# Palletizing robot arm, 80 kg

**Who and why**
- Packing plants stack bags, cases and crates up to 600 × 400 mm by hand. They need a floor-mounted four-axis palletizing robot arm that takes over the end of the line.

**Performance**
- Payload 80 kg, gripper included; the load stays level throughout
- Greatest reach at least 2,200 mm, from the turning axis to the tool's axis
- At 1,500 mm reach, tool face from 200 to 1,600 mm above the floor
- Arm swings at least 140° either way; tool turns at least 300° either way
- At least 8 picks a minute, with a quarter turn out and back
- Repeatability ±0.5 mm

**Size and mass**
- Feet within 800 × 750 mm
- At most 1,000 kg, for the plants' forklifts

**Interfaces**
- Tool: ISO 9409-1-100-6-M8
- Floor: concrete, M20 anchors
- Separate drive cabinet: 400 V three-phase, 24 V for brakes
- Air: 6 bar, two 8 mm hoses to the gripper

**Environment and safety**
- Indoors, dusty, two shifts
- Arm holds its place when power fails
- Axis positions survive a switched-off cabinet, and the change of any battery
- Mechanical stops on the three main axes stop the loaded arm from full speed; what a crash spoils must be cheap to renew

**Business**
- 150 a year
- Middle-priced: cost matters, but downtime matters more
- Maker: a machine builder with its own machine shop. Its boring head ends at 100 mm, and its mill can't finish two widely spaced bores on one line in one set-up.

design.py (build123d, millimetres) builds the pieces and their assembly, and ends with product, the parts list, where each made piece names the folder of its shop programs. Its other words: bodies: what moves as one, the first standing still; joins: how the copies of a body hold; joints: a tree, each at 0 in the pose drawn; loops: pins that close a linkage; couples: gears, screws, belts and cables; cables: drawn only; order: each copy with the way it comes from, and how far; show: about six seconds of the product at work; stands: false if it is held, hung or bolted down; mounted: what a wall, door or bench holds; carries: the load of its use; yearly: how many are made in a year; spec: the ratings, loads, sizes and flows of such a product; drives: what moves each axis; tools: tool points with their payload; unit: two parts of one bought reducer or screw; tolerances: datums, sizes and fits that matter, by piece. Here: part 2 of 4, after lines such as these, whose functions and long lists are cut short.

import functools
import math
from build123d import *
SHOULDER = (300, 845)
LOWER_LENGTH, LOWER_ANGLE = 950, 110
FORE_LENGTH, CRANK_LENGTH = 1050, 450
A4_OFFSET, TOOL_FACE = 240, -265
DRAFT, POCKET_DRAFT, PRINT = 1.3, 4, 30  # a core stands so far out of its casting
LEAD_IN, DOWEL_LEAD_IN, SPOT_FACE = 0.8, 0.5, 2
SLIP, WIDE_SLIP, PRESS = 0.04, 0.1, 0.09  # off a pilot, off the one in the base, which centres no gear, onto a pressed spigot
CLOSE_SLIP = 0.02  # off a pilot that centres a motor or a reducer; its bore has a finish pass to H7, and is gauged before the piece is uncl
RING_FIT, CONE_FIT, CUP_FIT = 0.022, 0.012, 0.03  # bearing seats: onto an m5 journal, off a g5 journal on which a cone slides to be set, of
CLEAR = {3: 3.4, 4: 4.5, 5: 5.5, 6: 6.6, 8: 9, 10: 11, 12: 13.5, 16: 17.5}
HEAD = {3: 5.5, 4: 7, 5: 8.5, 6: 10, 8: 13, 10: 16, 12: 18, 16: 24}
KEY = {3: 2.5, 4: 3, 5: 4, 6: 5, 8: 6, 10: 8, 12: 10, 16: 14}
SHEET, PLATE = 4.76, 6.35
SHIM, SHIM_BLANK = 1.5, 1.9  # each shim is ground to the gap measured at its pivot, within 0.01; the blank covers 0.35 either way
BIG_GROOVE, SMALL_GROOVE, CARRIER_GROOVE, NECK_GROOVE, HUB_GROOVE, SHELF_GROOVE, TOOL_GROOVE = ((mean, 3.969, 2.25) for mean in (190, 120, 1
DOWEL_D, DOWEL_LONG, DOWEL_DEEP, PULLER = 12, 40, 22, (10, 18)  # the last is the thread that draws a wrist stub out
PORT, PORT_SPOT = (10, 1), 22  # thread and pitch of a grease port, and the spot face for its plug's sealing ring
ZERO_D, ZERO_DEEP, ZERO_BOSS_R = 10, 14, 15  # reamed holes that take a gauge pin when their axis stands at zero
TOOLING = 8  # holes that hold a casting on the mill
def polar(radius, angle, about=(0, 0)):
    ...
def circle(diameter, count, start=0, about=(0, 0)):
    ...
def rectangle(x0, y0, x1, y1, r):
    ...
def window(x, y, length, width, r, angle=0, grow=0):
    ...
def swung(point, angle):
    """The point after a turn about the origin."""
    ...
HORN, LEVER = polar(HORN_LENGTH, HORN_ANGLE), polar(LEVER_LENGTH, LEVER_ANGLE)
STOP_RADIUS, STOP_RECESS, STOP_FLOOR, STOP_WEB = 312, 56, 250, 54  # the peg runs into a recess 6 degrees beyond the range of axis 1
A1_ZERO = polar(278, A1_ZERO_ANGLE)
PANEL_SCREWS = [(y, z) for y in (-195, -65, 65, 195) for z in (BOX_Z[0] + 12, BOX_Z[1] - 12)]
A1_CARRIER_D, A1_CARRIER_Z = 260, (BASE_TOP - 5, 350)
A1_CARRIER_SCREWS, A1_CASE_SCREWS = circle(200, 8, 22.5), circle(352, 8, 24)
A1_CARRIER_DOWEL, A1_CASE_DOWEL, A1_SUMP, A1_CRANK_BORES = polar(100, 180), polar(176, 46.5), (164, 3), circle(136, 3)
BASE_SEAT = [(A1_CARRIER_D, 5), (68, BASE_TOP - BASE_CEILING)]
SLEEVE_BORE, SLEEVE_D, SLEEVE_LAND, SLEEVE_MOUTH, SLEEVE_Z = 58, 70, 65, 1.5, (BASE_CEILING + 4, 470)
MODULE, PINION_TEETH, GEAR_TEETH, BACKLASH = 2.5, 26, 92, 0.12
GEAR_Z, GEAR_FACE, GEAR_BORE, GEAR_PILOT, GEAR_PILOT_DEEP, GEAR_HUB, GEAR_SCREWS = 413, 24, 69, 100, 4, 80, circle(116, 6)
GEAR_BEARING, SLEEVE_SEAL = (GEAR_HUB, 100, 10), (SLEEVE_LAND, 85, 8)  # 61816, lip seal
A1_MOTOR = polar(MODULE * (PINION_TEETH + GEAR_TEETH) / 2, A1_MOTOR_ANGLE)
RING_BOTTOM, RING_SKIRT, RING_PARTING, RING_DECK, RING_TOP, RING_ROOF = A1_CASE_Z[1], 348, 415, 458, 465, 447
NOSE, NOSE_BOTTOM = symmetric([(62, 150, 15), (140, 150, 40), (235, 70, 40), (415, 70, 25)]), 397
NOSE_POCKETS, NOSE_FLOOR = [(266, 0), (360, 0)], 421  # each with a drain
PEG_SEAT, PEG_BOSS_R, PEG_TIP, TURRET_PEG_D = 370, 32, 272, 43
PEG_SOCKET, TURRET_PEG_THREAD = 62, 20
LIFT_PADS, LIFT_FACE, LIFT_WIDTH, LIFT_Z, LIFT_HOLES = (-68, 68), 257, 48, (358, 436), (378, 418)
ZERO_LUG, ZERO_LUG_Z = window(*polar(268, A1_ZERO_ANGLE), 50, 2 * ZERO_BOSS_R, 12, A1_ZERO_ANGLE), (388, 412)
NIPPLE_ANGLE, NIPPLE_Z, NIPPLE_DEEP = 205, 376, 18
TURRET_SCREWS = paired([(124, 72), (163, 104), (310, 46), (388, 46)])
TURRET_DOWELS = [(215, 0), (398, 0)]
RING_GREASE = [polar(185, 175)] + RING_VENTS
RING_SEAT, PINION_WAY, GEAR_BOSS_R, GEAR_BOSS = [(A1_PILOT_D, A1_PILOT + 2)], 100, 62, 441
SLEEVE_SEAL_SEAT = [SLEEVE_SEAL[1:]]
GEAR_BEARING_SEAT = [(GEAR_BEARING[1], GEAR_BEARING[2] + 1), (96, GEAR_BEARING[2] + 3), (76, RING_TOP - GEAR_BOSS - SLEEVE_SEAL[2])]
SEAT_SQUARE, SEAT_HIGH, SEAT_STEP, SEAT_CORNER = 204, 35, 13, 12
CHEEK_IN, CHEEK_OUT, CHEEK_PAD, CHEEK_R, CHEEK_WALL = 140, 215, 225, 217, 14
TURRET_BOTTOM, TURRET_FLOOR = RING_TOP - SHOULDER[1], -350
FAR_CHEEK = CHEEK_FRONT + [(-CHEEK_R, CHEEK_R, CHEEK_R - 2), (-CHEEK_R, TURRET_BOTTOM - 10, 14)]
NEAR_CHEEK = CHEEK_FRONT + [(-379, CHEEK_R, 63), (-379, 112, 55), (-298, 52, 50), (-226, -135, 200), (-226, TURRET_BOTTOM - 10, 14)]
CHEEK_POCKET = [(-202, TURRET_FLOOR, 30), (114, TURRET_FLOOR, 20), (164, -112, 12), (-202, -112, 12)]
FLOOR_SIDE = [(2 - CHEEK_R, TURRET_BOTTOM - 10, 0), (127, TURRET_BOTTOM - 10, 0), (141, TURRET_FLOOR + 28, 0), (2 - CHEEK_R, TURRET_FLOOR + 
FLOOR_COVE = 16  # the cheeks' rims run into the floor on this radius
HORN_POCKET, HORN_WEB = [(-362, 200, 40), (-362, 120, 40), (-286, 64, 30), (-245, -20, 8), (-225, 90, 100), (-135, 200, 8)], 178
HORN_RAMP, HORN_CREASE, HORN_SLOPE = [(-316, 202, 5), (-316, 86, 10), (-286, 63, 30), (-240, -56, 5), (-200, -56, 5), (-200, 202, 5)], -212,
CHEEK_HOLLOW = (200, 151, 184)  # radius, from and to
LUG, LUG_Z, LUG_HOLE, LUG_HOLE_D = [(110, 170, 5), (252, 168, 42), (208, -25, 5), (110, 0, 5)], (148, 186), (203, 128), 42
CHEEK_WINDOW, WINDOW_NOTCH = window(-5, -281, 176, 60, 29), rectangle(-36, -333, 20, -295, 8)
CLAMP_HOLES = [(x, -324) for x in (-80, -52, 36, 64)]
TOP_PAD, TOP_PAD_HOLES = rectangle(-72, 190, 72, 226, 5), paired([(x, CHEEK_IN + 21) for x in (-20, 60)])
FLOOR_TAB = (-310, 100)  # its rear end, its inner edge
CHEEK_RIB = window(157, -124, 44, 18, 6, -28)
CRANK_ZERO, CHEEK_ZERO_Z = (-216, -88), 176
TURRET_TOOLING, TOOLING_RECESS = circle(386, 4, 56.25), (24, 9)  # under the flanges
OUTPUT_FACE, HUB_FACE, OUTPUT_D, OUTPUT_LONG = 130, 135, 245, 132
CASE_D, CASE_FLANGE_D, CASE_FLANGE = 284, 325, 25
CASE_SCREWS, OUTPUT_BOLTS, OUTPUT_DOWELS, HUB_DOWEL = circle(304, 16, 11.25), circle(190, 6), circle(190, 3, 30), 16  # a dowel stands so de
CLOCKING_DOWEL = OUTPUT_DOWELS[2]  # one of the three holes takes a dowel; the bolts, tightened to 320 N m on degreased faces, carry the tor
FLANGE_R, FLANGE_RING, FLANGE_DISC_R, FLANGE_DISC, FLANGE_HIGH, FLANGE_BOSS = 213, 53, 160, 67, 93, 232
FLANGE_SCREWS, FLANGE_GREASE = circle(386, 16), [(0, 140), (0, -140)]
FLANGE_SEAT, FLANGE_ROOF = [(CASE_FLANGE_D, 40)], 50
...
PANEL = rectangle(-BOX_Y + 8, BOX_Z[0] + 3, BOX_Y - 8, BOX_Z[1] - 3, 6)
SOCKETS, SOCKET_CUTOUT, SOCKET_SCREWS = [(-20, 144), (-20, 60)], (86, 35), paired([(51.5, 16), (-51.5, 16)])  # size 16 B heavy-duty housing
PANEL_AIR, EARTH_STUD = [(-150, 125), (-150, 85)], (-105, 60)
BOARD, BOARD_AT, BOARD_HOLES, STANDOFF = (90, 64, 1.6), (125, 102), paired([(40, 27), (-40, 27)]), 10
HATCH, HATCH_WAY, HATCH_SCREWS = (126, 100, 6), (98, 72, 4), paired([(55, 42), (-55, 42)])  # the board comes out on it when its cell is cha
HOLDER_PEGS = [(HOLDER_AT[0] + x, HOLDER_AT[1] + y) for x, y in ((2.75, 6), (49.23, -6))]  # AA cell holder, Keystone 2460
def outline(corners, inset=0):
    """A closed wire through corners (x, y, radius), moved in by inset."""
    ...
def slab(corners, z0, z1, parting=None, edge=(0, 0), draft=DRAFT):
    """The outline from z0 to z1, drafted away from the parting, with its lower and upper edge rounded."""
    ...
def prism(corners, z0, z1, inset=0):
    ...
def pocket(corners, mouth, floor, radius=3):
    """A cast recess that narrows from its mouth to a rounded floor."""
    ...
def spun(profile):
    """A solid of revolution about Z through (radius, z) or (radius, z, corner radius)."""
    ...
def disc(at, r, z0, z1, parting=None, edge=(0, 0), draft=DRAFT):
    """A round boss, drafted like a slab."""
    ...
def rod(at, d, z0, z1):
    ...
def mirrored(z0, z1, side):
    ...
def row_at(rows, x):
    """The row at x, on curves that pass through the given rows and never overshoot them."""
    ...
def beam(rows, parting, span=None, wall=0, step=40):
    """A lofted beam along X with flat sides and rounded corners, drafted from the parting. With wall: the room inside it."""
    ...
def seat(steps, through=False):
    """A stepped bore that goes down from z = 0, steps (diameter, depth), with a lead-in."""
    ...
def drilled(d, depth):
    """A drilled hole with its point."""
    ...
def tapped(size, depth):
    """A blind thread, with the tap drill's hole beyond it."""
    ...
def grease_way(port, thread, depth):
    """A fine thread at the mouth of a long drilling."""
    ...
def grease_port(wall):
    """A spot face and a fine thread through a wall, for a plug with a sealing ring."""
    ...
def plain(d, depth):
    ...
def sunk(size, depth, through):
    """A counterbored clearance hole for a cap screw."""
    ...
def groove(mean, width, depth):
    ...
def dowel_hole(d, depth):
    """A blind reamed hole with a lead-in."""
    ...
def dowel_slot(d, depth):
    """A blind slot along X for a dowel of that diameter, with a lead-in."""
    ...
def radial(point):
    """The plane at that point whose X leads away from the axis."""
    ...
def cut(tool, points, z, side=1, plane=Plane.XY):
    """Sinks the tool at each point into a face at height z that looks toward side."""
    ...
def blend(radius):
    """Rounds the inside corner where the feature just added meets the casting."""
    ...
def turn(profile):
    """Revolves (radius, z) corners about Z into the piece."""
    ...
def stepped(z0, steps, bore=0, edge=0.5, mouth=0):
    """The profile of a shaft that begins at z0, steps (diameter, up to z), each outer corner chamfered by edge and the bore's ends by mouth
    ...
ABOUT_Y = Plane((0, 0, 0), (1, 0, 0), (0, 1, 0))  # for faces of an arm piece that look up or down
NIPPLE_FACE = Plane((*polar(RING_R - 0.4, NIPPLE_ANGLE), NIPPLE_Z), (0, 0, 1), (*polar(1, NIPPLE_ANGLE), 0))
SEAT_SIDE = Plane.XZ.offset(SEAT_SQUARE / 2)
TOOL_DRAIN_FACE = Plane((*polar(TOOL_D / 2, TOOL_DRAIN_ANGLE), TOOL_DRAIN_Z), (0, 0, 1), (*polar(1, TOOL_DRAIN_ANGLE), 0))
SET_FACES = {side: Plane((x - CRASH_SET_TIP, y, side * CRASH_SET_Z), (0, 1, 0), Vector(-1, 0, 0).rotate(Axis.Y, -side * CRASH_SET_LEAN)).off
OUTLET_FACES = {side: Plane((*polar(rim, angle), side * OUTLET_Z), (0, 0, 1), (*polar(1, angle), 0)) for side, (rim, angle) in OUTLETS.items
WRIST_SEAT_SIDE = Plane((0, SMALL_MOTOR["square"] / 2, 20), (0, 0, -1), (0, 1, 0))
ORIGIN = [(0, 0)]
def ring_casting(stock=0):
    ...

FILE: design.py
def make_turret_ring():
    with BuildPart() as ring:
        add(ring_casting())
        cut(seat(RING_SEAT), ORIGIN, RING_BOTTOM, -1)
        cut(groove(*NECK_GROOVE), ORIGIN, RING_BOTTOM, -1)
        cut(seat(GEAR_BEARING_SEAT, through=True), ORIGIN, GEAR_BOSS, -1)
        cut(seat(SLEEVE_SEAL_SEAT), ORIGIN, RING_TOP)
        cut(tapped(16, 28), A1_CASE_SCREWS, RING_BOTTOM, -1)
        cut(dowel_slot(DOWEL_D, DOWEL_DEEP), ORIGIN, RING_BOTTOM, -1, radial(A1_CASE_DOWEL))
        cut(seat([(TURRET_PEG_D, PEG_SOCKET), (TURRET_PEG_THREAD, RING_TOP - PEG_SEAT)], through=True), [(STOP_RADIUS, 0)], PEG_SEAT, -1)
        cut(plain(ZERO_D, ZERO_LUG_Z[1] - ZERO_LUG_Z[0]), [A1_ZERO], ZERO_LUG_Z[1])
        cut(seat([(PINION_WAY, RING_TOP - RING_ROOF + 2)], through=True), [A1_MOTOR], RING_TOP)
        cut(tapped(12, 23), circle(BIG_MOTOR["circle"], 4, 45, A1_MOTOR), RING_TOP)
        cut(tapped(16, 30), TURRET_SCREWS, RING_TOP)
        cut(dowel_hole(DOWEL_D, DOWEL_DEEP), TURRET_DOWELS, RING_TOP)
        cut(grease_port(RING_DECK - RING_ROOF + 2), RING_GREASE, RING_DECK)
        cut(plain(TOOLING, NOSE_FLOOR - NOSE_BOTTOM), NOSE_POCKETS, NOSE_FLOOR)
        cut(plain(PORT[0], NIPPLE_DEEP), ORIGIN, 0, plane=NIPPLE_FACE)
        for side in (1, -1):
            cut(tapped(12, 20), [(x, z) for x in LIFT_PADS for z in LIFT_HOLES], side * LIFT_FACE, side, Plane.XZ)
    return ring.part


def on_floor(points):
    """Points of the ring's top, as the turret's floor has them."""
    return [(x - SHOULDER[0], y) for x, y in points]


def cheek_pocket(side):
    return pocket(CHEEK_POCKET, side * (CHEEK_IN - 1), side * (CHEEK_OUT - CHEEK_WALL), 6)


def turret_floor():
    """The floor between the cheeks, which sweeps up into their front and rear rims."""
    with BuildPart() as floor:
        add(prism(FLOOR_SIDE, -CHEEK_IN - 12, CHEEK_IN + 12))
        add(Plane.YZ * prism(rectangle(TURRET_FLOOR - 1, -CHEEK_IN, 0, CHEEK_IN, FLOOR_COVE), -CHEEK_R, CHEEK_R), mode=Mode.SUBTRACT)
        fillet(edges(Select.NEW).filter_by(Axis.X, reverse=True), 4)
        add([prism(CHEEK_POCKET, 1 - CHEEK_IN, CHEEK_IN - 1), cheek_pocket(1), cheek_pocket(-1)], mode=Mode.SUBTRACT)
    return floor.part


def turret_casting(stock=0):
    r, low, high = CHEEK_HOLLOW
    with BuildPart() as turret:
        for side, corners in ((1, NEAR_CHEEK), (-1, FAR_CHEEK)):
            add(slab(corners, *mirrored(CHEEK_IN, CHEEK_OUT, side), side * CHEEK_IN, (5, 12)[::side]))
            add(disc((0, 0), FLANGE_R + 0.5, *mirrored(CHEEK_OUT - 15, CHEEK_PAD + stock, side), side * CHEEK_IN))
            blend(5)
            add(slab(LUG, *mirrored(*LUG_Z, side), side * CHEEK_IN, (3, 3)))
            blend(5)
            add(slab(TOP_PAD, *mirrored(CHEEK_IN + 6, CHEEK_IN + 36, side), side * CHEEK_IN, (2, 2)))
            blend(3)
            ring = rod((0, 0), 2 * (FOOT_R + 6), -CHEEK_OUT, CHEEK_OUT) + rod((0, 0), 2 * FLANGE_R, *mirrored(high, CHEEK_OUT, side))
            add(cheek_pocket(side) - ring, mode=Mode.SUBTRACT)
            add(disc((0, 0), r, *mirrored(low, high, side), edge=(8, 8), draft=0), mode=Mode.SUBTRACT)
            add(disc((0, 0), CASE_D / 2 - 3, *mirrored(CHEEK_IN - 1, CHEEK_PAD + 5, side), side * 2 * CHEEK_PAD), mode=Mode.SUBTRACT)
            add([slab(opening, *mirrored(CHEEK_OUT - CHEEK_WALL - 2, CHEEK_OUT + 1, side), side * 2 * CHEEK_OUT, draft=POCKET_DRAFT) for opening in (CHEEK_WINDOW, WINDOW_NOTCH)], mode=Mode.SUBTRACT)
            add(rod(LUG_HOLE, LUG_HOLE_D, *mirrored(LUG_Z[0] - 1, LUG_Z[1] + 1, side)), mode=Mode.SUBTRACT)
            add([disc(at, TOOLING_RECESS[0] / 2 + 0.5, *mirrored(CHEEK_PAD - TOOLING_RECESS[1], CHEEK_PAD + 5, side), side * 2 * CHEEK_PAD, draft=POCKET_DRAFT) for at in TURRET_TOOLING], mode=Mode.SUBTRACT)
        add(pocket(HORN_POCKET, CHEEK_IN - 1, HORN_WEB, 5), mode=Mode.SUBTRACT)
        add(disc(HORN, EYE_R, CHEEK_OUT - 15, REAR_LINK_Z + HOST_FACE + stock))
        blend(5)
        add(slab(HORN_RAMP, CHEEK_OUT - 14, CHEEK_OUT, edge=(0, 4)).rotate(Axis((HORN_CREASE, 0, CHEEK_OUT), (0, 1, 0)), HORN_SLOPE))
        add(slab(CHEEK_RIB, -CHEEK_IN - 20, 3 - CHEEK_IN, edge=(0, 2.5)))
        add(slab(CRASH_RIB, CHEEK_IN + 10, CHEEK_OUT - 1, CHEEK_OUT - 1, (3, 0)))
        for side, at in CRASH_PINS.items():
            add(disc(at, CRASH_BOSS_R, *mirrored(CHEEK_IN, CHEEK_OUT - 1, side), side * CHEEK_IN, (0, 6)[::side]))
            add(disc(at, CRASH_ROOM_R, *mirrored(CHEEK_IN - 1, CRASH_MOUTH, side), 0, (0, 4)[::side], POCKET_DRAFT), mode=Mode.SUBTRACT)
        add(slab(window(*swung((ARM_ZERO[0] - 12, ARM_ZERO[1]), LOWER_ANGLE), 54, 2 * ZERO_BOSS_R, 12, LOWER_ANGLE), -CHEEK_ZERO_Z, -CHEEK_IN - 6, -CHEEK_IN, (3, 3)))
        add(turret_floor())
        add(slab(rectangle(FLOOR_TAB[0], TURRET_BOTTOM - 10, -CHEEK_R + 12, TURRET_FLOOR + 4, 5), FLOOR_TAB[1], CHEEK_OUT - 1, CHEEK_IN, (4, 4)))
        add([ABOUT_Y * disc((x, y), TOOLING_RECESS[0] / 2, TURRET_BOTTOM - 15, TURRET_BOTTOM + 5) for x, y in on_floor(TURRET_SCREWS)], mode=Mode.SUBTRACT)
        add(prism(rectangle(-400, TURRET_BOTTOM - 30, 300, TURRET_BOTTOM - stock, 0), -CHEEK_PAD, CHEEK_PAD), mode=Mode.SUBTRACT)
    return turret.part


def make_turret():
    floor = TURRET_FLOOR - 1 - TURRET_BOTTOM
    with BuildPart() as turret:
        add(turret_casting())
        for side in (1, -1):
            cut(seat([(CASE_D, CHEEK_PAD - CHEEK_IN)], through=True), ORIGIN, side * CHEEK_PAD, side)
            cut(tapped(12, 24), CASE_SCREWS, side * CHEEK_PAD, side)
            cut(tapped(16, 28), FLANGE_SCREWS, side * CHEEK_PAD, side)
            cut(plain(6, CHEEK_WALL + 2), CLAMP_HOLES, side * CHEEK_OUT, side)
            cut(plain(TOOLING, CHEEK_PAD - CHEEK_IN), TURRET_TOOLING, side * CHEEK_PAD, side)
        cut(seat(PIN_SEAT), [HORN], REAR_LINK_Z + HOST_FACE)
        cut(tapped(8, HORN_THREAD), [(HORN[0] + x, HORN[1] + y) for x, y in PIN_SCREWS], REAR_LINK_Z + HOST_FACE - PIN_SEAT[0][1])
        cut(plain(CLEAR[16], floor), on_floor(TURRET_SCREWS), TURRET_BOTTOM, -1, ABOUT_Y)
        cut(tapped(8, 12), TOP_PAD_HOLES, TOP_PAD[2][1], plane=ABOUT_Y)
        cut(plain(DOWEL_D, floor), on_floor(TURRET_DOWELS), TURRET_BOTTOM, -1, ABOUT_Y)
        cut(tapped(*POST_THREAD), on_floor(FLOOR_POSTS), TURRET_FLOOR - 1, plane=ABOUT_Y)
        for side, at in CRASH_PINS.items():
            cut(drilled(CRASH_D, CRASH_FLOOR - CRASH_MOUTH), [at], side * CRASH_MOUTH, -side)
            cut(plain(CRASH_SET[0], CRASH_SET[1] + 2), ORIGIN, 1, plane=SET_FACES[side])
        cut(plain(ZERO_D, CHEEK_ZERO_Z - CHEEK_IN), [swung(ARM_ZERO, LOWER_ANGLE)], -CHEEK_ZERO_Z, -1)
        cut(plain(ZERO_D, CHEEK_OUT - CHEEK_IN), [CRANK_ZERO], CHEEK_OUT)
    return turret.part


def flange_hollow():
    """The room for the reducer's flange and for its grease."""
    wide, step = CASE_FLANGE_D / 2 - 4, FLANGE_SEAT[0][1] - 3
    return spun([(0, -PRINT), (wide - 1, -PRINT), (wide, -3), (wide, step), (CASE_D / 2 + 4, step), (CASE_D / 2 + 3, FLANGE_ROOF, 4), (86, FLANGE_ROOF, 8), (70, FLANGE_DISC + 4, 8), (0, FLANGE_DISC + 4)])


def flange_casting(stock=0):
    square = BIG_MOTOR["square"]
    lean = FLANGE_RING * math.tan(math.radians(DRAFT))
    with BuildPart() as flange:
        add(spun([(0, -stock), (FLANGE_R, -stock), (FLANGE_R - lean, FLANGE_RING, 5), (FLANGE_DISC_R + 2, FLANGE_RING, 4), (FLANGE_DISC_R - 1, FLANGE_DISC, 5), (0, FLANGE_DISC)]))
        rise = FLANGE_HIGH - FLANGE_DISC + 2
        add(slab(window(0, 0, FLANGE_BOSS, FLANGE_BOSS, 36), FLANGE_DISC - 2, FLANGE_HIGH + stock, draft=math.degrees(math.atan((FLANGE_BOSS - square - 4) / 2 / rise))))
        blend(5)
        add(flange_hollow(), mode=Mode.SUBTRACT)
    return flange.part


def make_shoulder_flange():
    with BuildPart() as flange:
        add(flange_casting())
        cut(seat(FLANGE_SEAT), ORIGIN, 0, -1)
        cut(seat([(BIG_MOTOR["spigot"], FLANGE_HIGH - FLANGE_SEAT[0][1])], through=True), ORIGIN, FLANGE_HIGH)
        cut(groove(*FLANGE_GROOVE), ORIGIN, 0, -1)
        cut(groove(*BIG_GROOVE), ORIGIN, FLANGE_HIGH)
        cut(tapped(12, 24), circle(BIG_MOTOR["circle"], 4, 45), FLANGE_HIGH)
        cut(sunk(16, SPOT_FACE, FLANGE_RING), FLANGE_SCREWS, FLANGE_RING)
        cut(grease_port(FLANGE_DISC - FLANGE_ROOF + 2), FLANGE_GREASE, FLANGE_DISC)
    return flange.part


def foot_recess():
    """The recess inside the foot's rim, where the box leaves it free."""
    (inner, outer), (start, end) = FOOT_RECESS, FOOT_RECESS_ARC
    section = outline([(inner - 1, FOOT_IN + 1, 0), (inner, FOOT_WEB, 6), (outer - 1, FOOT_WEB, 6), (outer, FOOT_IN + 1, 0)])
    return Rot(0, 0, start) * Solid.revolve(Face(Plane.XZ * section), end - start, Axis.Z)


def lower_arm_body(stock=0):
    with BuildPart() as arm:
        add([beam(UNDER_CREASE, LOWER_PARTING, (MOUTH_TOE, CREASE), step=15), beam(LOWER_ROWS, LOWER_PARTING, (CREASE, LOWER_LENGTH))])
        add(disc((LOWER_LENGTH, 0), EAR_R, 1 - LOWER_HALF, LOWER_HALF - 1, LOWER_PARTING, (7, 7)))
        add(disc((LOWER_LENGTH, 0), EAR_BOSS_R, -EAR_FACE - stock, EAR_FACE + stock, LOWER_PARTING))
        add(disc((0, 0), FOOT_R, -HUB_FACE, FOOT_IN, LOWER_PARTING))
        blend(5)
        add(ABOUT_Y * prism(MOUTH_COVE, -FOOT_R, FOOT_R), mode=Mode.SUBTRACT)
        add(slab(HEEL, *HEEL_Z, HEEL_Z[1], (3, 3)))
        for back, z0, z1 in ((0, -STRIKER_EDGE, FOOT_IN - 1), (STRIKER_BACK, HEEL_Z[0], 5 - STRIKER_EDGE)):
            add([slab(corners, z0, z1, z1, (2, 2)) for corners in strikers(-1, LOWER_ANGLE, A2_RANGE, FOOT_R, back)])
        add(foot_recess(), mode=Mode.SUBTRACT)
        add(foot_bosses(stock))
        add([ABOUT_Y * disc((x, -LOWER_PARTING), PEG_D / 2, 30, PEG_PAD + stock, draft=0) for x in PEGS])
        add(ABOUT_Y * prism(FOOT_WINDOW, -FOOT_R, -110), mode=Mode.SUBTRACT)
        add(slab(LOWER_WINDOW, LOWER_HALF - LOWER_WALL - 4, LOWER_HALF + 1, LOWER_HALF + 1, draft=POCKET_DRAFT), mode=Mode.SUBTRACT)
    return arm.part

def foot_bosses(stock=0):
    """The bosses for the reducer's bolts on the foot, and the pad for the crank's support on the near wall."""
    return [disc(at, FOOT_BOSS_R, FOOT_WEB, FOOT_BOSS_TOP, edge=(0, 6)) for at in OUTPUT_BOLTS] + [disc((0, 0), SUPPORT_PAD_R, SUPPORT_PAD[0], SUPPORT_PAD[1] + stock, edge=(4, 0), draft=0)]


def lower_arm_core(stock=0):
    """The hollow and the fork's slot, in one core that stands out through the foot's mouth and the fork."""
    with BuildPart() as core:
        add(beam(LOWER_INSIDE, LOWER_PARTING, LOWER_HOLLOW, LOWER_WALL))
        add(disc((0, 0), FOOT_WELL_R, FOOT_WEB - 8, FOOT_IN + 10, FOOT_IN + 10, (10, 0), POCKET_DRAFT))
        add(foot_bosses(stock), mode=Mode.SUBTRACT)
        add(prism(FORK_SLOT, -110, 110, -LOWER_WALL), mode=Mode.SUBTRACT)
        add([ABOUT_Y * disc((x, -LOWER_PARTING), ARM_PEG_BOSS_R, 21, PEG_PAD, edge=(6, 0), draft=0) for x in PEGS], mode=Mode.SUBTRACT)
        add([Plane.YZ.offset(x) * Pos(row_at(LOWER_ROWS, x)[2], 0) * slab(PEG_RIB, -PEG_RIB_THICK / 2, PEG_RIB_THICK / 2, edge=(3, 3), draft=0) for x in PEGS], mode=Mode.SUBTRACT)
        add(slab(FORK_SLOT, -EAR_IN, EAR_IN, LOWER_PARTING, (8, 8)))
        add([slab(FORK_LEDGE, *mirrored(LEDGE_IN, EAR_IN + 5, side), draft=0) for side in (1, -1)], mode=Mode.SUBTRACT)
        add(Plane.YZ * rod((CROTCH_HOLE[0], 0), CROTCH_HOLE[1], 700, 830))
    return core.part


def hub_face(side, thread):
    """What arm and crank have for their reducer: its pilot, the O-ring's groove, blind threads, the dowel's slot, and the outlet for its grease."""
    rim, angle = OUTLETS[side]
    cut(seat([(OUTPUT_D, HUB_FACE - OUTPUT_FACE)]), ORIGIN, side * HUB_FACE, side)
    cut(groove(*HUB_GROOVE), ORIGIN, side * OUTPUT_FACE, side)
    cut(tapped(16, thread), OUTPUT_BOLTS, side * OUTPUT_FACE, side)
    cut(dowel_slot(DOWEL_D, HUB_DOWEL + 1), ORIGIN, side * OUTPUT_FACE, side, radial(CLOCKING_DOWEL))
    cut(drilled(OUTLET_WELL_D, OUTPUT_FACE - OUTLET_Z), [polar(OUTLET_WELL_R, angle)], side * OUTPUT_FACE, side)
    cut(grease_way(PORT, OUTLET_THREAD, rim - OUTLET_WELL_R), ORIGIN, 0, plane=OUTLET_FACES[side])


def make_lower_arm():
    elbow = (LOWER_LENGTH, 0)
    with BuildPart() as arm:
        add(lower_arm_body())
        add(lower_arm_core(), mode=Mode.SUBTRACT)
        hub_face(-1, FOOT_THREAD)
        cut(drilled(ZERO_D, ZERO_DEEP), [ARM_ZERO], HEEL_Z[0], -1)
        cut(seat([(SUPPORT_FLANGE[0], SUPPORT_PAD[1] - SUPPORT_ROOT)]), ORIGIN, SUPPORT_PAD[1])
        cut(plain(10, SUPPORT_ROOT - SUPPORT_PAD[0]), SUPPORT_SCREWS, SUPPORT_ROOT)
        for side in (1, -1):
            cut(seat([(ELBOW_SEAL[0], EAR_FACE - EAR_IN)], through=True), [elbow], side * EAR_FACE, side)
            cut(plain(10, EAR_FACE - EAR_IN), [(x + LOWER_LENGTH, y) for x, y in ELBOW_SCREWS], side * EAR_FACE, side)
        cut(tapped(*PEG_THREAD), [(x, -LOWER_PARTING) for x in PEGS], PEG_PAD, plane=ABOUT_Y)
        cut(plain(6, LOWER_WALL + 2), LOWER_CLAMPS, -LOWER_HALF, -1)
        cut(plain(6, FOOT_R - FOOT_HOLE[0]), [FOOT_HOLE], -FOOT_R, -1, ABOUT_Y)
        cut(plain(TOOLING, HUB_FACE + FOOT_WEB), FOOT_TOOLING, -HUB_FACE, -1)
        cut(plain(TOOLING, 2 * EAR_FACE), EAR_TOOLING, EAR_FACE)
    return arm.part


def rod_room(pin):
    return slab([(pin + x, y, r) for x, y, r in ROD_ROOM], ROD_Z - SLOT_HALF, ROD_Z + SLOT_HALF, draft=0)


def fork_bores(pin):
    """What a fork of the push rod has: the cap's recess, the pin's bore and the threads for its flange."""
    cut(seat(FORK_SEAT, through=True), [(pin, 0)], FORK_Z[1])
    cut(tapped(8, 18), [(pin + x, y) for x, y in PIN_SCREWS], FORK_Z[0], -1)


def crank_casting(stock=0):
    pin = (-CRANK_LENGTH, 0)
    with BuildPart() as crank:
        add(disc((0, 0), CRANK_HUB_R, CRANK_WEB, HUB_FACE, CRANK_PARTING, (4, 0)))
        add(slab(CRANK_ARM, *CRANK_ARM_Z, CRANK_PARTING, (0, 3)) - rod((0, 0), 2 * CRANK_HUB_R - 30, 0, CRANK_WEB))
        blend(2)
        for back, z0, z1 in ((0, CRANK_ARM_Z[0] + 1, STRIKER_EDGE + 2), (STRIKER_BACK, CRANK_WEB + 2, CRANK_ARM_Z[1] - 1)):
            add([slab(corners, z0, z1, CRANK_PARTING, (2, 2)) - rod((0, 0), 2 * CRANK_HUB_R - 30, 0, CRANK_WEB) for corners in strikers(1, 0, A3_RANGE, CRANK_HUB_R, back)])
        add(slab(CRANK_FORK, FORK_Z[0] + 4, CRANK_PARTING, CRANK_PARTING, (3, 0)))
        add(disc(pin, EYE_R + 3, FORK_Z[0] - stock, FORK_Z[1] + stock, CRANK_PARTING))
        blend(3)
        add(slab(CRANK_PAD, CRANK_ARM_Z[0] + 4, CRANK_ARM_Z[1] - 4, CRANK_PARTING, (2, 2)))
        blend(3)
        add(disc((0, 0), SUPPORT_BOSS_R + 1, SUPPORT_FACE - stock, CRANK_PARTING, CRANK_PARTING))
        blend(5)
        add([disc(at, CRANK_BOSS_R, CRANK_BOSS, CRANK_PARTING, CRANK_PARTING, (5, 0)) for at in OUTPUT_BOLTS])
        add(disc((0, 0), 40, SUPPORT_FACE - 5, CRANK_WEB - 4, 0, (0, 8), POCKET_DRAFT), mode=Mode.SUBTRACT)
        add(rod_room(pin[0]), mode=Mode.SUBTRACT)
    return crank.part


def make_crank():
    with BuildPart() as crank:
        add(crank_casting())
        hub_face(1, CRANK_THREAD)
        cut(plain(ZERO_D, CRANK_ARM_Z[1] - CRANK_ARM_Z[0]), [CRANK_ZERO], CRANK_ARM_Z[1])
        cut(seat(SUPPORT_SEAT), ORIGIN, SUPPORT_FACE, -1)
        fork_bores(-CRANK_LENGTH)
        cut(plain(TOOLING, CRANK_ARM_Z[1] - CRANK_ARM_Z[0]), CRANK_TOOLING, CRANK_ARM_Z[1])
    return crank.part


def along_link(length, bow, distance, across=0, end=0):
    """A point of a link, so far from its first (0) or second (1) eye along the shank and so far across it."""
    x, y = polar(across, 90 + math.degrees(math.atan2(bow, REAR_BEND)), polar(distance, math.degrees(math.atan2(bow, REAR_BEND))))
    return length - x if end else x, y


def link_casting(length, width, bow, stock=0):
    slope = math.atan2(bow, REAR_BEND)

    def edge(across, stations, end):
        bend = [(REAR_BEND - across * math.tan(slope / 2), bow + across, 350 + across)] * bool(bow)
        corners = [(*along_link(length, bow, distance, math.copysign(half, across)), r) for distance, half, r in stations] + bend
        return [(length - x if end else x, y, r) for x, y, r in corners]

    flare = [(18, 44, 2), (80, width / 2, 130)]
    with BuildPart() as link:
        add(slab(edge(width / 2, flare, 0) + edge(width / 2, flare, 1)[::-1] + edge(-width / 2, flare, 1) + edge(-width / 2, flare, 0)[::-1], -SHANK_HALF, SHANK_HALF, 0, (0, 0)))
        for end in (0, 1):
            start, rib = [(72, LINK_RECESS, 7)], length / 2 + (LINK_RIB if end else -LINK_RIB)
            recess = edge(LINK_RECESS, start, end) + [(rib, bow + LINK_RECESS, 7), (rib, bow - LINK_RECESS, 7)] + edge(-LINK_RECESS, start, end)[::-1]
            add([pocket(recess, side * (SHANK_HALF + 0.5), side * WEB_HALF) for side in (1, -1)], mode=Mode.SUBTRACT)
            add(slab(window(*along_link(length, bow, LINK_HOLES[1], end=end), 72, 19, 9, math.degrees(slope) * (1 - 2 * end)), 0, LINK_PAD, edge=(0, 1.5), draft=2))
            blend(2)
            add(disc((end * length, 0), EYE_R, -EYE_HALF - stock, EYE_HALF + stock, 0))
            blend(5)
    return link.part


def link_holes(length, bow):
    return [along_link(length, bow, distance, end=end) for end in (0, 1) for distance in LINK_HOLES]


def machined_link(length, width, bow):
    eyes = [(0, 0), (length, 0)]
    with BuildPart() as link:
        add(link_casting(length, width, bow))
        cut(seat(EYE_SEAT + [(EYE_SHOULDER, EYE_HALF + BEARING_BACK)], through=True), eyes, EYE_HALF)
        cut(seat(EYE_SEAT), eyes, -EYE_HALF, -1)
        cut(plain(LINK_HOLE_D, LINK_PAD + WEB_HALF), link_holes(length, bow), LINK_PAD)
    return link.part


def make_push_rod():
    return machined_link(LOWER_LENGTH, ROD_WIDTH, 0)


def make_rear_link():
    return machined_link(LOWER_LENGTH, REAR_WIDTH, REAR_BOW)


def make_upper_link():
    return machined_link(FORE_LENGTH, UPPER_WIDTH, 0)


def forearm_body(stock=0):
    with BuildPart() as arm:
        add(beam(FORE_ROWS, FORE_PARTING))
        add(slab(TAIL_FORK, FORK_Z[0] + 3, FORK_Z[1] - 7, FORE_PARTING, (3, 3)))
        blend(8)
        add(disc((-CRANK_LENGTH, 0), TAIL_R + 2, FORK_Z[0] - stock, FORK_Z[1] + stock, FORE_PARTING))
        blend(3)
        add([pocket(FORE_RECESS, side * 125, side * RECESS_Z, 5) for side in (1, -1)], mode=Mode.SUBTRACT)
        add(disc((0, 0), HUB_R, -HUB_HALF - stock, HUB_HALF + stock, FORE_PARTING))
        blend(3)
        add(disc((FORE_LENGTH, 0), NOSE_R + 1, -NOSE_FACE - stock, NOSE_FACE + stock, FORE_PARTING))
        add(slab(TOP_LUG, -28, 28, FORE_PARTING, (2, 2)))
        blend(5)
        for x, y, length, width in FORE_WINDOWS:
            add(slab(window(x, y, length, width, 10, WINDOW_SLOPE, WINDOW_RIM), FORE_HALF - 6, FORE_HALF + 2, edge=(0, 1), draft=8))
            add(slab(window(x, y, length, width, 10, WINDOW_SLOPE), 55, FORE_HALF + 3, FORE_HALF + 3, draft=2), mode=Mode.SUBTRACT)
        add([disc((0, 0), 38, *mirrored(HUB_WEB, HUB_HALF + 6, side), side * 200, (6, 0)[::side], POCKET_DRAFT) for side in (1, -1)], mode=Mode.SUBTRACT)
    return arm.part


def forearm_core():
    """The hollow with its three ways out, which are its prints: under the elbow, in the top and through the nose."""
    with BuildPart() as core:
        add(beam(FORE_INSIDE, 2 * FORE_PARTING, FORE_HOLLOW, FORE_WALL))
        with BuildSketch(Plane.XY.offset(RECESS_Z - FORE_WALL - 1), Plane.XY.offset(FORE_WALL + 1 - RECESS_Z - 60)):
            add(Face(outline(FORE_RECESS, -FORE_WALL)))
        extrude(amount=60, mode=Mode.SUBTRACT)
        add([disc((0, 0), HUB_R - 6, *mirrored(HUB_SLOT, HUB_HALF, side), draft=0) for side in (1, -1)], mode=Mode.SUBTRACT)
        add(slab(HUB_WAY, -HUB_SLOT, HUB_SLOT, FORE_PARTING))
        add(slab(rectangle(TOP_SLOT[0], 60, TOP_SLOT[1], 165, 10), -TOP_SLOT_HALF, TOP_SLOT_HALF, FORE_PARTING, (5, 5)))
        add(slab(NOSE_SLOT, -NOSE_IN, NOSE_IN, FORE_PARTING, (NOSE_CROTCH, NOSE_CROTCH)))
    return core.part


def make_forearm():
    with BuildPart() as arm:
        add(forearm_body())
        add([forearm_core(), rod_room(-CRANK_LENGTH).mirror(Plane.XZ)], mode=Mode.SUBTRACT)
        for side in (1, -1):
            cut(seat(ELBOW_SEAT + [(ELBOW_TIE_WAY, HUB_HALF - HUB_SLOT)], through=True), ORIGIN, side * HUB_HALF, side)
            cut(seat(NOSE_SEAT), [(FORE_LENGTH, 0)], side * NOSE_FACE, side)
        fork_bores(-CRANK_LENGTH)
        cut(plain(6, FORE_WALL + 2), FORE_CLAMPS, -FORE_HALF, -1)
    return arm.part


def pin_socket(at, z, side, thick):
    """Where a link pin's flange sits: its recess, six threads and a hole to push it out."""
    floor = z - side * PIN_SEAT[0][1]
    cut(seat(PIN_SEAT), [at], z, side)
    cut(plain(8, thick - PIN_SEAT[0][1]), [(at[0] + x, at[1] + y) for x, y in PIN_SCREWS], floor, side)
    cut(plain(PIN_HOLE, thick - PIN_SEAT[0][1]), [at], floor, side)


def plate_casting(stock=0):
    low, high = PLATE_Z - PLATE_BOSS_HALF, PLATE_Z + PLATE_BOSS_HALF
    with BuildPart() as plate:
        add(slab(PLATE_FRAME, PLATE_Z - PLATE_HALF, PLATE_Z + PLATE_HALF, PLATE_Z, (4, 4)))
        for side in (1, -1):
            add(pocket(PLATE_POCKET, PLATE_Z + side * (PLATE_HALF + 0.5), PLATE_Z + side * PLATE_WEB), mode=Mode.SUBTRACT)
            add(pocket(PLATE_OPENING, PLATE_Z + side * (PLATE_WEB + 1), PLATE_Z, 0), mode=Mode.SUBTRACT)
        add(disc(HORN, PLATE_BOSS_R, low, high + stock, PLATE_Z, (3, 0)))
        blend(4)
        add(disc(LEVER, PLATE_BOSS_R, low - stock, high, PLATE_Z, (0, 3)))
        blend(4)
        add(disc((0, 0), PLATE_HUB_R + 1, PLATE_HUB_Z[0] - stock, PLATE_HUB_Z[1] + stock, PLATE_Z))
        add(spun([(0, PLATE_HUB_Z[0] - 5), (39, PLATE_HUB_Z[0] - 5), (36, PLATE_Z), (39, PLATE_HUB_Z[1] + 5), (0, PLATE_HUB_Z[1] + 5)]), mode=Mode.SUBTRACT)
    return plate.part


def make_elbow_plate():
    inner, outer = PLATE_HUB_Z
    with BuildPart() as plate:
        add(plate_casting())
        cut(seat([ELBOW_SEAT[0], (ELBOW_SEAT[1][0], PLATE_Z - inner)]), ORIGIN, inner, -1)
        cut(seat(PLATE_OUTER_SEAT + [(ELBOW_SEAT[1][0], outer - PLATE_Z)], through=True), ORIGIN, outer)
        cut(tapped(5, 14), COVER_SCREWS, outer)
        pin_socket(HORN, PLATE_Z + PLATE_BOSS_HALF, 1, 2 * PLATE_BOSS_HALF)
        pin_socket(LEVER, PLATE_Z - PLATE_BOSS_HALF, -1, 2 * PLATE_BOSS_HALF)
        cut(plain(PLATE_TOOLING_D, 2 * PLATE_WEB), PLATE_TOOLING, PLATE_Z + PLATE_WEB)
    return plate.part


def wrist_casting(stock=0):
    with BuildPart() as wrist:
        for side, corners in ((1, WRIST_SIDE), (-1, WRIST_FAR_SIDE)):
            add(slab(corners, *mirrored(SIDE_IN, SIDE_OUT, side), side * SIDE_IN, (3, 3)))
        add(slab(WRIST_PIP, SIDE_IN, SIDE_OUT, edge=(2, 2)))
        add(pocket(WRIST_RECESS, SIDE_OUT + 0.5, SIDE_OUT - 13, 5), mode=Mode.SUBTRACT)
        add([disc((0, 0), WRIST_EAR_R + 0.5, *mirrored(SIDE_IN - 1, WRIST_EAR_FACE + stock, side), side * SIDE_IN) for side in (1, -1)])
        blend(2)
        add(disc(LEVER, EYE_R, SIDE_IN - 10, UPPER_LINK_Z + HOST_FACE + stock, edge=(3, 0)))
        blend(5)
        add(ABOUT_Y * slab(SHELF, SHELF_Y[0] + 1, SHELF_Y[1] - 1, edge=(4, 4), draft=0))
        blend(5)
        add(prism(WRIST_APRON, -SIDE_IN - 5, SIDE_IN + 5))
        add(ABOUT_Y * rod((A4_OFFSET, 0), A4_CASE_D + 5, SHELF_SEATS[0] - stock, SHELF_SEATS[1] + stock))
        blend(3)
        add(ABOUT_Y * rod((A4_OFFSET, 0), SHELF_BORE[1][0] - 8, SHELF_SEATS[0] - 5, SHELF_SEATS[1] + 5), mode=Mode.SUBTRACT)
    return wrist.part


def make_wrist_housing():
    axis = (A4_OFFSET, 0)
    with BuildPart() as wrist:
        add(wrist_casting())
        for side in (1, -1):
            cut(seat([WRIST_EAR_SEAT[0], (WRIST_EAR_SEAT[1][0], WRIST_EAR_SEAT[1][1] + 1)], through=True), ORIGIN, side * WRIST_EAR_FACE, side)
            cut(plain(6, 21), STUB_SCREWS, side * (WRIST_EAR_FACE - WRIST_EAR_SEAT[0][1]), side)
        pin_socket(LEVER, UPPER_LINK_Z + HOST_FACE, 1, UPPER_LINK_Z + HOST_FACE - SIDE_IN + 10)
        cut(seat(SHELF_BORE, through=True), [axis], SHELF_SEATS[0], -1, ABOUT_Y)
        cut(groove(*SHELF_GROOVE), [axis], SHELF_SEATS[0], -1, ABOUT_Y)
        cut(drilled(ZERO_D, A4_ZERO_DEEP), [A4_ZERO], SHELF_Y[0] + 1, -1, ABOUT_Y)
        cut(tapped(6, 16), [(A4_OFFSET + x, y) for x, y in A4_CASE_SCREWS], SHELF_SEATS[0], -1, ABOUT_Y)
        cut(tapped(8, 20), circle(SMALL_MOTOR["circle"], 4, 45, axis), SHELF_SEATS[1], plane=ABOUT_Y)
        cut(tapped(*POST_THREAD), BRACKET_SCREWS + [WRIST_POST], SIDE_IN, -1)
        cut(plain(6, SIDE_OUT - SIDE_IN), [PIP_HOLE], SIDE_OUT)
    return wrist.part


# ================================================================ turned, milled and cut pieces
# Profiles are (diameter, z); a thread's relief lies below its root.

def threaded_end(size, pitch, z0, z1):
    return [(size - 2 * pitch, z0 + 2 * pitch), (size, z1)]


TAB_DEEP, TAB_PLAY, TAB_PAST, TAB_CORNER = 3, 1, 3.5, 3.2  # the slot for a lock washer's tab


def tab_slot(nut, lock, washer, tip):
    half = (lock[3] + TAB_PLAY) / 2
    return Plane.YZ * prism(rectangle(-half, washer - TAB_PAST, half, tip + 5, TAB_CORNER), nut[0] / 2 - TAB_DEEP, nut[0] / 2 + 1)


LINK_JOURNAL, LINK_LAND = LINK_BEARING[0] - CONE_FIT, LINK_SEAL[0] - SLIP / 2
SPACER_BORE = LINK_BEARING[0] + SLIP
PIN_ROOT = HOST_FACE - PIN_SEAT[0][1]
LINK_PIN = [(PIN_FLANGE[0] - SLIP, PIN_ROOT + PIN_FLANGE[1]), (LINK_LAND, -BEARING_OUT), (LINK_JOURNAL, BEARING_OUT - 4), *threaded_end(LINK_NUT[0], LINK_NUT[3], BEARING_OUT - 4, BEARING_OUT + LINK_THREAD)]
FORK_ROOT, FORK_FLANGE, FORK_NUT = FORK_Z[0] - ROD_Z, 12, FORK_Z[1] - ROD_Z - FORK_SEAT[0][1] + 1
FORK_PIN = [(PIN_FLANGE[0], FORK_ROOT), (LINK_LAND, -BEARING_OUT), (LINK_JOURNAL, FORK_NUT - 4), *threaded_end(LINK_NUT[0], LINK_NUT[3], FORK_NUT - 4, FORK_NUT + LINK_THREAD)]
ELBOW_BACK, ELBOW_SINK = HUB_HALF - ELBOW_SEAT[0][1], 11
ELBOW_JOURNAL, ELBOW_LAND = ELBOW_BEARING[0] - CONE_FIT, ELBOW_SEAL[0] - SLIP / 2
ELBOW_STUB = [(ELBOW_JOURNAL, ELBOW_BACK + ELBOW_BEARING[2]), (ELBOW_LAND, EAR_FACE + SHIM), (ELBOW_FLANGE[0], EAR_FACE + SHIM + ELBOW_FLANGE[1])]
FAR_STUB = [(ELBOW_TIE_D, ELBOW_BACK)] + ELBOW_STUB
PLATE_BACKS = (PLATE_HUB_Z[0] + ELBOW_SEAT[0][1], PLATE_HUB_Z[1] - PLATE_OUTER_SEAT[0][1])
PLATE_NUT = PLATE_BACKS[1] + ELBOW_BEARING[2]
ELBOW_SHAFT = ELBOW_STUB + [(ELBOW_LAND, PLATE_BACKS[0] - ELBOW_BEARING[2]), (ELBOW_JOURNAL, PLATE_NUT - 5), *threaded_end(ELBOW_NUT[0], ELBOW_NUT[3], PLATE_NUT - 5, PLATE_NUT + ELBOW_THREAD)]
WRIST_BACK, STUB_SEAT = NOSE_FACE - NOSE_SEAT[1][1], WRIST_EAR_FACE - WRIST_EAR_SEAT[0][1]
WRIST_STUB = [(WRIST_BEARING[0] - CONE_FIT, WRIST_BACK + WRIST_BEARING[2]), (WRIST_SEAL[0] - SLIP / 2, STUB_SEAT + SHIM), (STUB_FLANGE[0], STUB_SEAT + SHIM + STUB_FLANGE[1])]
SUPPORT_SHAFT = [(SUPPORT_FLANGE[0] - CLOSE_SLIP, SUPPORT_ROOT + SUPPORT_FLANGE[1]), (66, SUPPORT_AT), (SUPPORT_BEARING[0] + RING_FIT, CIRCLIP_AT + 7)]
CABLE_SLEEVE = [(BASE_SEAT[1][0] + PRESS, A1_CARRIER_Z[0]), (SLEEVE_D, 360), (SLEEVE_LAND, SLEEVE_Z[1])]
TURRET_PEG = (TURRET_PEG_D - SLIP, PEG_SEAT + PEG_SOCKET - PEG_TIP)


def make_link_pin():
    with BuildPart() as pin:
        turn(stepped(PIN_ROOT, LINK_PIN))
        cut(sunk(8, 9, PIN_FLANGE[1]), PIN_SCREWS, LINK_PIN[0][1])
        add(tab_slot(LINK_NUT, LINK_LOCK, BEARING_OUT, LINK_PIN[-1][1]), mode=Mode.SUBTRACT)
    return pin.part


def make_fork_pin():
    with BuildPart() as pin:
        turn(stepped(FORK_ROOT - FORK_FLANGE, FORK_PIN))
        cut(plain(CLEAR[8], FORK_FLANGE), PIN_SCREWS, FORK_ROOT - FORK_FLANGE, -1)
        add(tab_slot(LINK_NUT, LINK_LOCK, FORK_NUT, FORK_PIN[-1][1]), mode=Mode.SUBTRACT)
    return pin.part


def make_fork_spacer():
    with BuildPart() as spacer:
        turn(stepped(BEARING_OUT, [(LINK_LAND, FORK_NUT)], SPACER_BORE, mouth=LEAD_IN))
    return spacer.part


def make_elbow_stub():
    with BuildPart() as stub:
        turn(stepped(-ELBOW_BACK, FAR_STUB, CLEAR[16]))
        cut(sunk(10, ELBOW_SINK, ELBOW_FLANGE[1]), ELBOW_SCREWS, ELBOW_STUB[-1][1])
    return stub.part

def make_elbow_shaft():
    with BuildPart() as shaft:
        turn(stepped(ELBOW_BACK, ELBOW_SHAFT))
        cut(sunk(10, ELBOW_SINK, ELBOW_FLANGE[1]), ELBOW_SCREWS, ELBOW_STUB[-1][1])
        cut(tapped(*ELBOW_TIE_THREAD), ORIGIN, ELBOW_BACK, -1)
        add(tab_slot(ELBOW_NUT, ELBOW_LOCK, PLATE_NUT, ELBOW_SHAFT[-1][1]), mode=Mode.SUBTRACT)
    return shaft.part


def make_wrist_stub():
    with BuildPart() as stub:
        turn(stepped(WRIST_BACK, WRIST_STUB))
        cut(plain(CLEAR[6], STUB_FLANGE[1]), STUB_SCREWS, WRIST_STUB[-1][1])
        cut(tapped(*PULLER), ORIGIN, WRIST_STUB[-1][1])
    return stub.part


def make_support_shaft():
    with BuildPart() as shaft:
        turn(stepped(SUPPORT_ROOT, SUPPORT_SHAFT))
        add(Pos(0, 0, CIRCLIP_AT) * flat_ring(CIRCLIP[0], *CIRCLIP_GROOVE), mode=Mode.SUBTRACT)
        cut(plain(CLEAR[10], SUPPORT_FLANGE[1]), SUPPORT_SCREWS, SUPPORT_SHAFT[0][1])
    return shaft.part


def flat_ring(outside, bore, thick, holes=(), d=0):
    with BuildPart() as ring:
        with BuildSketch():
            Circle(outside / 2)
            Circle(bore / 2, mode=Mode.SUBTRACT)
            if holes:
                with Locations(*holes):
                    Circle(d / 2, mode=Mode.SUBTRACT)
        extrude(amount=thick)
    return ring.part


def make_elbow_shim(thick=SHIM):
    return flat_ring(ELBOW_FLANGE[0], ELBOW_SEAL[0] + 1, thick, ELBOW_SCREWS, CLEAR[10])


def make_wrist_shim(thick=SHIM):
    return flat_ring(STUB_FLANGE[0], WRIST_SEAL[0] + 1, thick, STUB_SCREWS, CLEAR[6])


def make_cable_sleeve():
    with BuildPart() as sleeve:
        turn(stepped(SLEEVE_Z[0], CABLE_SLEEVE, SLEEVE_BORE, mouth=SLEEVE_MOUTH))
    return sleeve.part


def cap_steps(d, thick, spigot):
    return [(spigot + PRESS, 0), (d - 2 * CAP_PRY, CAP_PRY), (d, thick)]


LINK_CAP_THICK, CAP_THICK = 9, 6
LINK_CAP_INSIDE, CAP_INSIDE = (EYE_SEAT[0][0], 64, 3), (FORK_SEAT[0][0], 83, 2)  # spigot, hollow, the hollow's floor


def cap(d, thick, spigot, hollow, floor):
    with BuildPart() as cover:
        turn(stepped(-CAP_SPIGOT, cap_steps(d, thick, spigot), edge=LEAD_IN))
        add(rod((0, 0), hollow, -CAP_SPIGOT, floor), mode=Mode.SUBTRACT)
    return cover.part


def make_link_cap():
    with BuildPart() as cover:
        add(cap(CAP_D, LINK_CAP_THICK, *LINK_CAP_INSIDE))
        cut(plain(6, LINK_CAP_THICK - LINK_CAP_INSIDE[2]), CAP_PLUGS, LINK_CAP_THICK)
    return cover.part


def make_pivot_cap():
    return cap(CAP_D, CAP_THICK, *CAP_INSIDE)


def make_elbow_cap():
    return cap(ELBOW_CAP_D, CAP_THICK, *CAP_INSIDE)


PLATE_COVER = [(PLATE_OUTER_SEAT[0][0] - SLIP, 0), (COVER_D, COVER_THICK), COVER_BOSS]


def make_plate_cover():
    with BuildPart() as cover:
        turn(stepped(-COVER_SPIGOT, PLATE_COVER, FORK_SEAT[0][0], LEAD_IN, LEAD_IN))
        cut(sunk(5, COVER_SINK, COVER_THICK), COVER_SCREWS, COVER_THICK)
    return cover.part


def peg_steps(d, length):
    """A stop with an M20 stud that points down from z = 0."""
    return [(20, -5), (16, 0), (d, length)]


PEG_STUD, PEG_EDGE, PEG_HOLES, PEG_HOLE = 27, 1.5, circle(28, 2), (6, 8)  # its stud, set with thread locker, and two holes for a pin spanner
PEG_NOSE = 4


def peg_profile(d, length):
    return stepped(-PEG_STUD, peg_steps(d, length), edge=PEG_EDGE)[:-3] + [(d / 2, length - PEG_NOSE), (d / 2 - PEG_NOSE, length), (0, length)]


def make_turret_peg():
    with BuildPart() as stop:
        turn(peg_profile(*TURRET_PEG))
        cut(drilled(*PEG_HOLE), PEG_HOLES, TURRET_PEG[1])
    return stop.part


CRASH_PIN = [(CRASH_D - WIDE_SLIP, CRASH_FLOOR - CRASH_TIP - BUFFER[2]), (CRASH_TIP_D, CRASH_FLOOR - CRASH_TIP)]
CRASH_GROOVE_AT = CRASH_FLOOR - CRASH_SET_Z - CRASH_GROOVE[1] / 2


def make_stop_pin():
    with BuildPart() as pin:
        turn(stepped(0, CRASH_PIN, edge=PEG_EDGE))
        add(Pos(0, 0, CRASH_GROOVE_AT) * flat_ring(CRASH_D + 2, *CRASH_GROOVE), mode=Mode.SUBTRACT)
    return pin.part


def gear_outline(teeth):
    """Involute teeth of 20 degrees, one of them on the X axis."""
    pitch = MODULE * teeth / 2
    base, root, tip = pitch * math.cos(math.radians(20)), pitch - 1.25 * MODULE, pitch + MODULE

    def half(r):
        involute = lambda a: math.tan(a) - a
        return math.degrees((math.pi * MODULE / 2 - BACKLASH) / (2 * pitch) + involute(math.radians(20)) - involute(math.acos(base / max(r, base))))

    start, edges = max(base, root + 0.9), []
    foot = half(start) + math.degrees(0.7 / root)
    for k in range(teeth):
        a, b = 360 * k / teeth, 360 * (k + 1) / teeth
        for side in (-1, 1):
            edges.append(Edge.make_three_point_arc(polar(root, a + side * foot), polar(root + 0.3, a + side * (half(start) + math.degrees(0.2 / root))), polar(start, a + side * half(start))))
            edges.append(Edge.make_spline([Vector(polar(r, a + side * half(r))) for r in (start + (tip - start) * i / 4 for i in range(5))]))
        edges.append(Edge.make_three_point_arc(polar(tip, a - half(tip)), polar(tip, a), polar(tip, a + half(tip))))
        edges.append(Edge.make_three_point_arc(polar(root, a + foot), polar(root, (a + b) / 2), polar(root, b - foot)))
    return Face(Wire(edges))


GEAR_SHOULDER, GEAR_TOP = GEAR_BOSS - GEAR_Z, GEAR_BOSS - GEAR_Z + GEAR_BEARING[2] - 0.5
CENTRE_GEAR = [(MODULE * (GEAR_TEETH + 2), GEAR_FACE), (86, GEAR_SHOULDER), (GEAR_HUB + RING_FIT, GEAR_TOP)]
PINION_FACE, PINION_LONG, PINION_HUB = 28, 82, 56
PINION = [(MODULE * (PINION_TEETH + 2), PINION_FACE), (PINION_HUB, PINION_LONG)]


def make_centre_gear():
    with BuildPart() as gear:
        extrude(gear_outline(GEAR_TEETH), GEAR_FACE, dir=(0, 0, 1))
        turn([(0, 1), (CENTRE_GEAR[1][0] / 2, 1)] + stepped(GEAR_FACE, CENTRE_GEAR[1:])[3:])
        add([rod((0, 0), GEAR_BORE, 0, GEAR_TOP), rod((0, 0), GEAR_PILOT, 0, GEAR_PILOT_DEEP)], mode=Mode.SUBTRACT)
        cut(sunk(8, 9, GEAR_FACE), GEAR_SCREWS, GEAR_FACE)
    return gear.part


def keyed_bore(motor, z0, z1):
    """A motor shaft's bore with its keyway, DIN 6885."""
    width, high, _ = motor["key"]
    return rod((0, 0), motor["shaft"], z0, z1) + prism(rectangle(0, -width / 2, keyway_top(motor), width / 2, 0), z0, z1)


def keyway_top(motor):
    return motor["shaft"] / 2 + 0.4 * motor["key"][1] + 0.1


def make_pinion():
    with BuildPart() as pinion:
        extrude(gear_outline(PINION_TEETH), PINION_FACE, dir=(0, 0, 1))
        turn([(0, 1), (PINION_HUB / 2, 1)] + stepped(PINION_FACE, PINION[1:])[3:])
        add(keyed_bore(BIG_MOTOR, 0, PINION_LONG), mode=Mode.SUBTRACT)
    return pinion.part


END_WASHER = (48, CLEAR[10], PLATE)


def make_end_washer():
    return flat_ring(*END_WASHER)


def motor_mount(motor, square, plate, neck, high, spigot, way):
    """A square plate on a round neck, with a spigot below and the motor's recess above; z = 0 is its seat."""
    with BuildPart() as mount:
        with BuildSketch(Plane.XY.offset(high - plate)):
            RectangleRounded(square, square, SEAT_CORNER)
        extrude(amount=plate)
        turn([(0, -5), (spigot / 2 - 0.5, -5), (spigot / 2, -4.5), (spigot / 2, 0), (neck / 2, 0), (neck / 2, high - plate), (0, high - plate)])
        cut(seat([(motor["spigot"], 6), (way, high + 5)], through=True), ORIGIN, high)
        cut(groove(*motor["groove"]), ORIGIN, high)
        cut(groove(*SMALL_GROOVE), ORIGIN, 0, -1)
        cut(plain(CLEAR[motor["screw"]], high), circle(motor["circle"], 4, 45), high)
    return mount.part


A1_MOUNT = (BIG_MOTOR, SEAT_SQUARE, SEAT_HIGH - SEAT_STEP, 192, SEAT_HIGH, PINION_WAY - SLIP, 84)
A4_MOUNT = (SMALL_MOTOR, SMALL_MOTOR["square"], ADAPTER_PLATE, 128, A4_MOTOR_Y - SHELF_SEATS[1], SHELF_BORE[1][0] - CLOSE_SLIP, 60)
SEAT_HOLES = [(BAR_AT[0] + x, BAR_AT[1] + y) for x, y in BAR_SCREWS] + [SEAT_EARTH]


def make_turret_motor_seat():
    with BuildPart() as mount:
        add(motor_mount(*A1_MOUNT))
        cut(tapped(6, 12), SEAT_HOLES, 0, plane=SEAT_SIDE)
    return mount.part


def make_clamp_bar():
    with BuildPart() as bar:
        add(prism(rectangle(-BAR[0] / 2, BAR_ENDS[0], BAR[0] / 2, BAR_ENDS[1], 0), 0, BAR[1]))
        cut(plain(CLEAR[6], BAR[1]), BAR_SCREWS, BAR[1])
        cut(plain(6, BAR[1]), [BAR_CLAMP], BAR[1])
    return bar.part


GREASE_WAY = (9, (SMALL_MOTOR["square"] - A4_MOUNT[-1]) / 2 + 1)  # thread and drilled length of the way that fills the wrist's reducer


def make_wrist_motor_seat():
    with BuildPart() as mount:
        add(motor_mount(*A4_MOUNT))
        cut(tapped(6, 12), [WRIST_EARTH], 0, plane=WRIST_SEAT_SIDE)
        cut(tapped(6, GREASE_WAY[0]) + drilled(5, GREASE_WAY[1]), ORIGIN, 0, plane=WRIST_SEAT_SIDE)
    return mount.part


TOOL_RECESS, TOOL_SINK, TOOL_EDGE, TOOL_DRAIN = TOOL_THICK - (A4_OUTPUT_Y - TOOL_FACE), 16, 6, (11, TOOL_D / 2 - 8)  # the drain's thread and drilled length


def make_tool_flange():
    with BuildPart() as flange:
        add(spun([(0, 0), (TOOL_D / 2, 0, TOOL_EDGE), (TOOL_D / 2, TOOL_THICK), (0, TOOL_THICK)]))
        cut(seat([(A4_OUTPUT_D, TOOL_RECESS), TOOL_WELL]), ORIGIN, TOOL_THICK)
        cut(groove(*TOOL_GROOVE), ORIGIN, TOOL_THICK - TOOL_RECESS)
        cut(dowel_slot(TOOL_PIN_SIZE[0], TOOL_SLOT_DEEP), ORIGIN, TOOL_THICK - TOOL_RECESS, plane=radial(TOOL_PIN))
        cut(grease_way(PORT, *TOOL_DRAIN), ORIGIN, 0, plane=TOOL_DRAIN_FACE)
        cut(seat([TOOL_PILOT]), ORIGIN, 0, -1)
        cut(sunk(8, TOOL_SINK, TOOL_THICK), TOOL_SCREWS, 0, -1)
        cut(tapped(8, 16), TOOL_HOLES, 0, -1)
        cut(drilled(8, 12), [TOOL_DOWEL], 0, -1)
    return flange.part


def socket_screws():
    return [(x + u, y + v) for x, y in SOCKETS for u, v in SOCKET_SCREWS]


def hatch_screws():
    return [(BOARD_AT[0] + u, BOARD_AT[1] + v) for u, v in HATCH_SCREWS]


PANEL_WINDOWS = [window(*point, *SOCKET_CUTOUT, 2) for point in SOCKETS] + [window(*BOARD_AT, *HATCH_WAY)]


def flat_plate(corners, holes, windows=()):
    """A piece of plate with holes (points, diameter) and windows."""
    with BuildPart() as plate:
        with BuildSketch():
            add(Face(outline(corners)))
            for points, d in holes:
                with Locations(*points):
                    Circle(d / 2, mode=Mode.SUBTRACT)
            for opening in windows:
                add(Face(outline(opening)), mode=Mode.SUBTRACT)
        extrude(amount=SHEET)
    return plate.part


def make_connector_panel():
    return flat_plate(PANEL, [(PANEL_SCREWS, CLEAR[6]), (PANEL_AIR, AIR_HOLE), ([EARTH_STUD], 6), (socket_screws() + hatch_screws(), 4)], PANEL_WINDOWS)


def make_battery_hatch():
    return flat_plate(window(0, 0, *HATCH), [(HATCH_SCREWS, CLEAR[4]), (BOARD_HOLES, 3)])


def make_air_bracket():
    return flat_plate(BRACKET, [(BRACKET_SCREWS, CLEAR[6]), (AIR_PORTS, AIR_HOLE)])


def make_backup_board():
    with BuildPart() as board:
        with BuildSketch():
            Rectangle(*BOARD[:2])
            with Locations(*BOARD_HOLES):
                Circle(1.6, mode=Mode.SUBTRACT)
            with Locations(*HOLDER_PEGS):
                Circle(1.32, mode=Mode.SUBTRACT)
        extrude(amount=BOARD[2])
    return board.part


# ================================================================ bought parts

@functools.cache
def cap_screw(size, length):
    """ISO 4762."""
    with BuildPart() as screw:
        turn([(0, -length), (size / 2 - 0.6, -length), (size / 2, 0.6 - length), (size / 2, 0), (HEAD[size] / 2, 0), (HEAD[size] / 2, 0.9 * size), (HEAD[size] / 2 - 0.1 * size, size), (0, size)])
        with BuildSketch(Plane.XY.offset(size)):
            RegularPolygon(KEY[size] / 2, 6, major_radius=False)
        extrude(amount=-0.55 * size, mode=Mode.SUBTRACT)
    return screw.part


def set_screw(size, length):
    """ISO 4026."""
    with BuildPart() as screw:
        turn([(0, -length), (size / 2 - 0.6, -length), (size / 2, 0.6 - length), (size / 2, 0), (0, 0)])
        with BuildSketch():
            RegularPolygon(size / 4, 6, major_radius=False)
        extrude(amount=-0.6 * size, mode=Mode.SUBTRACT)
    return screw.part
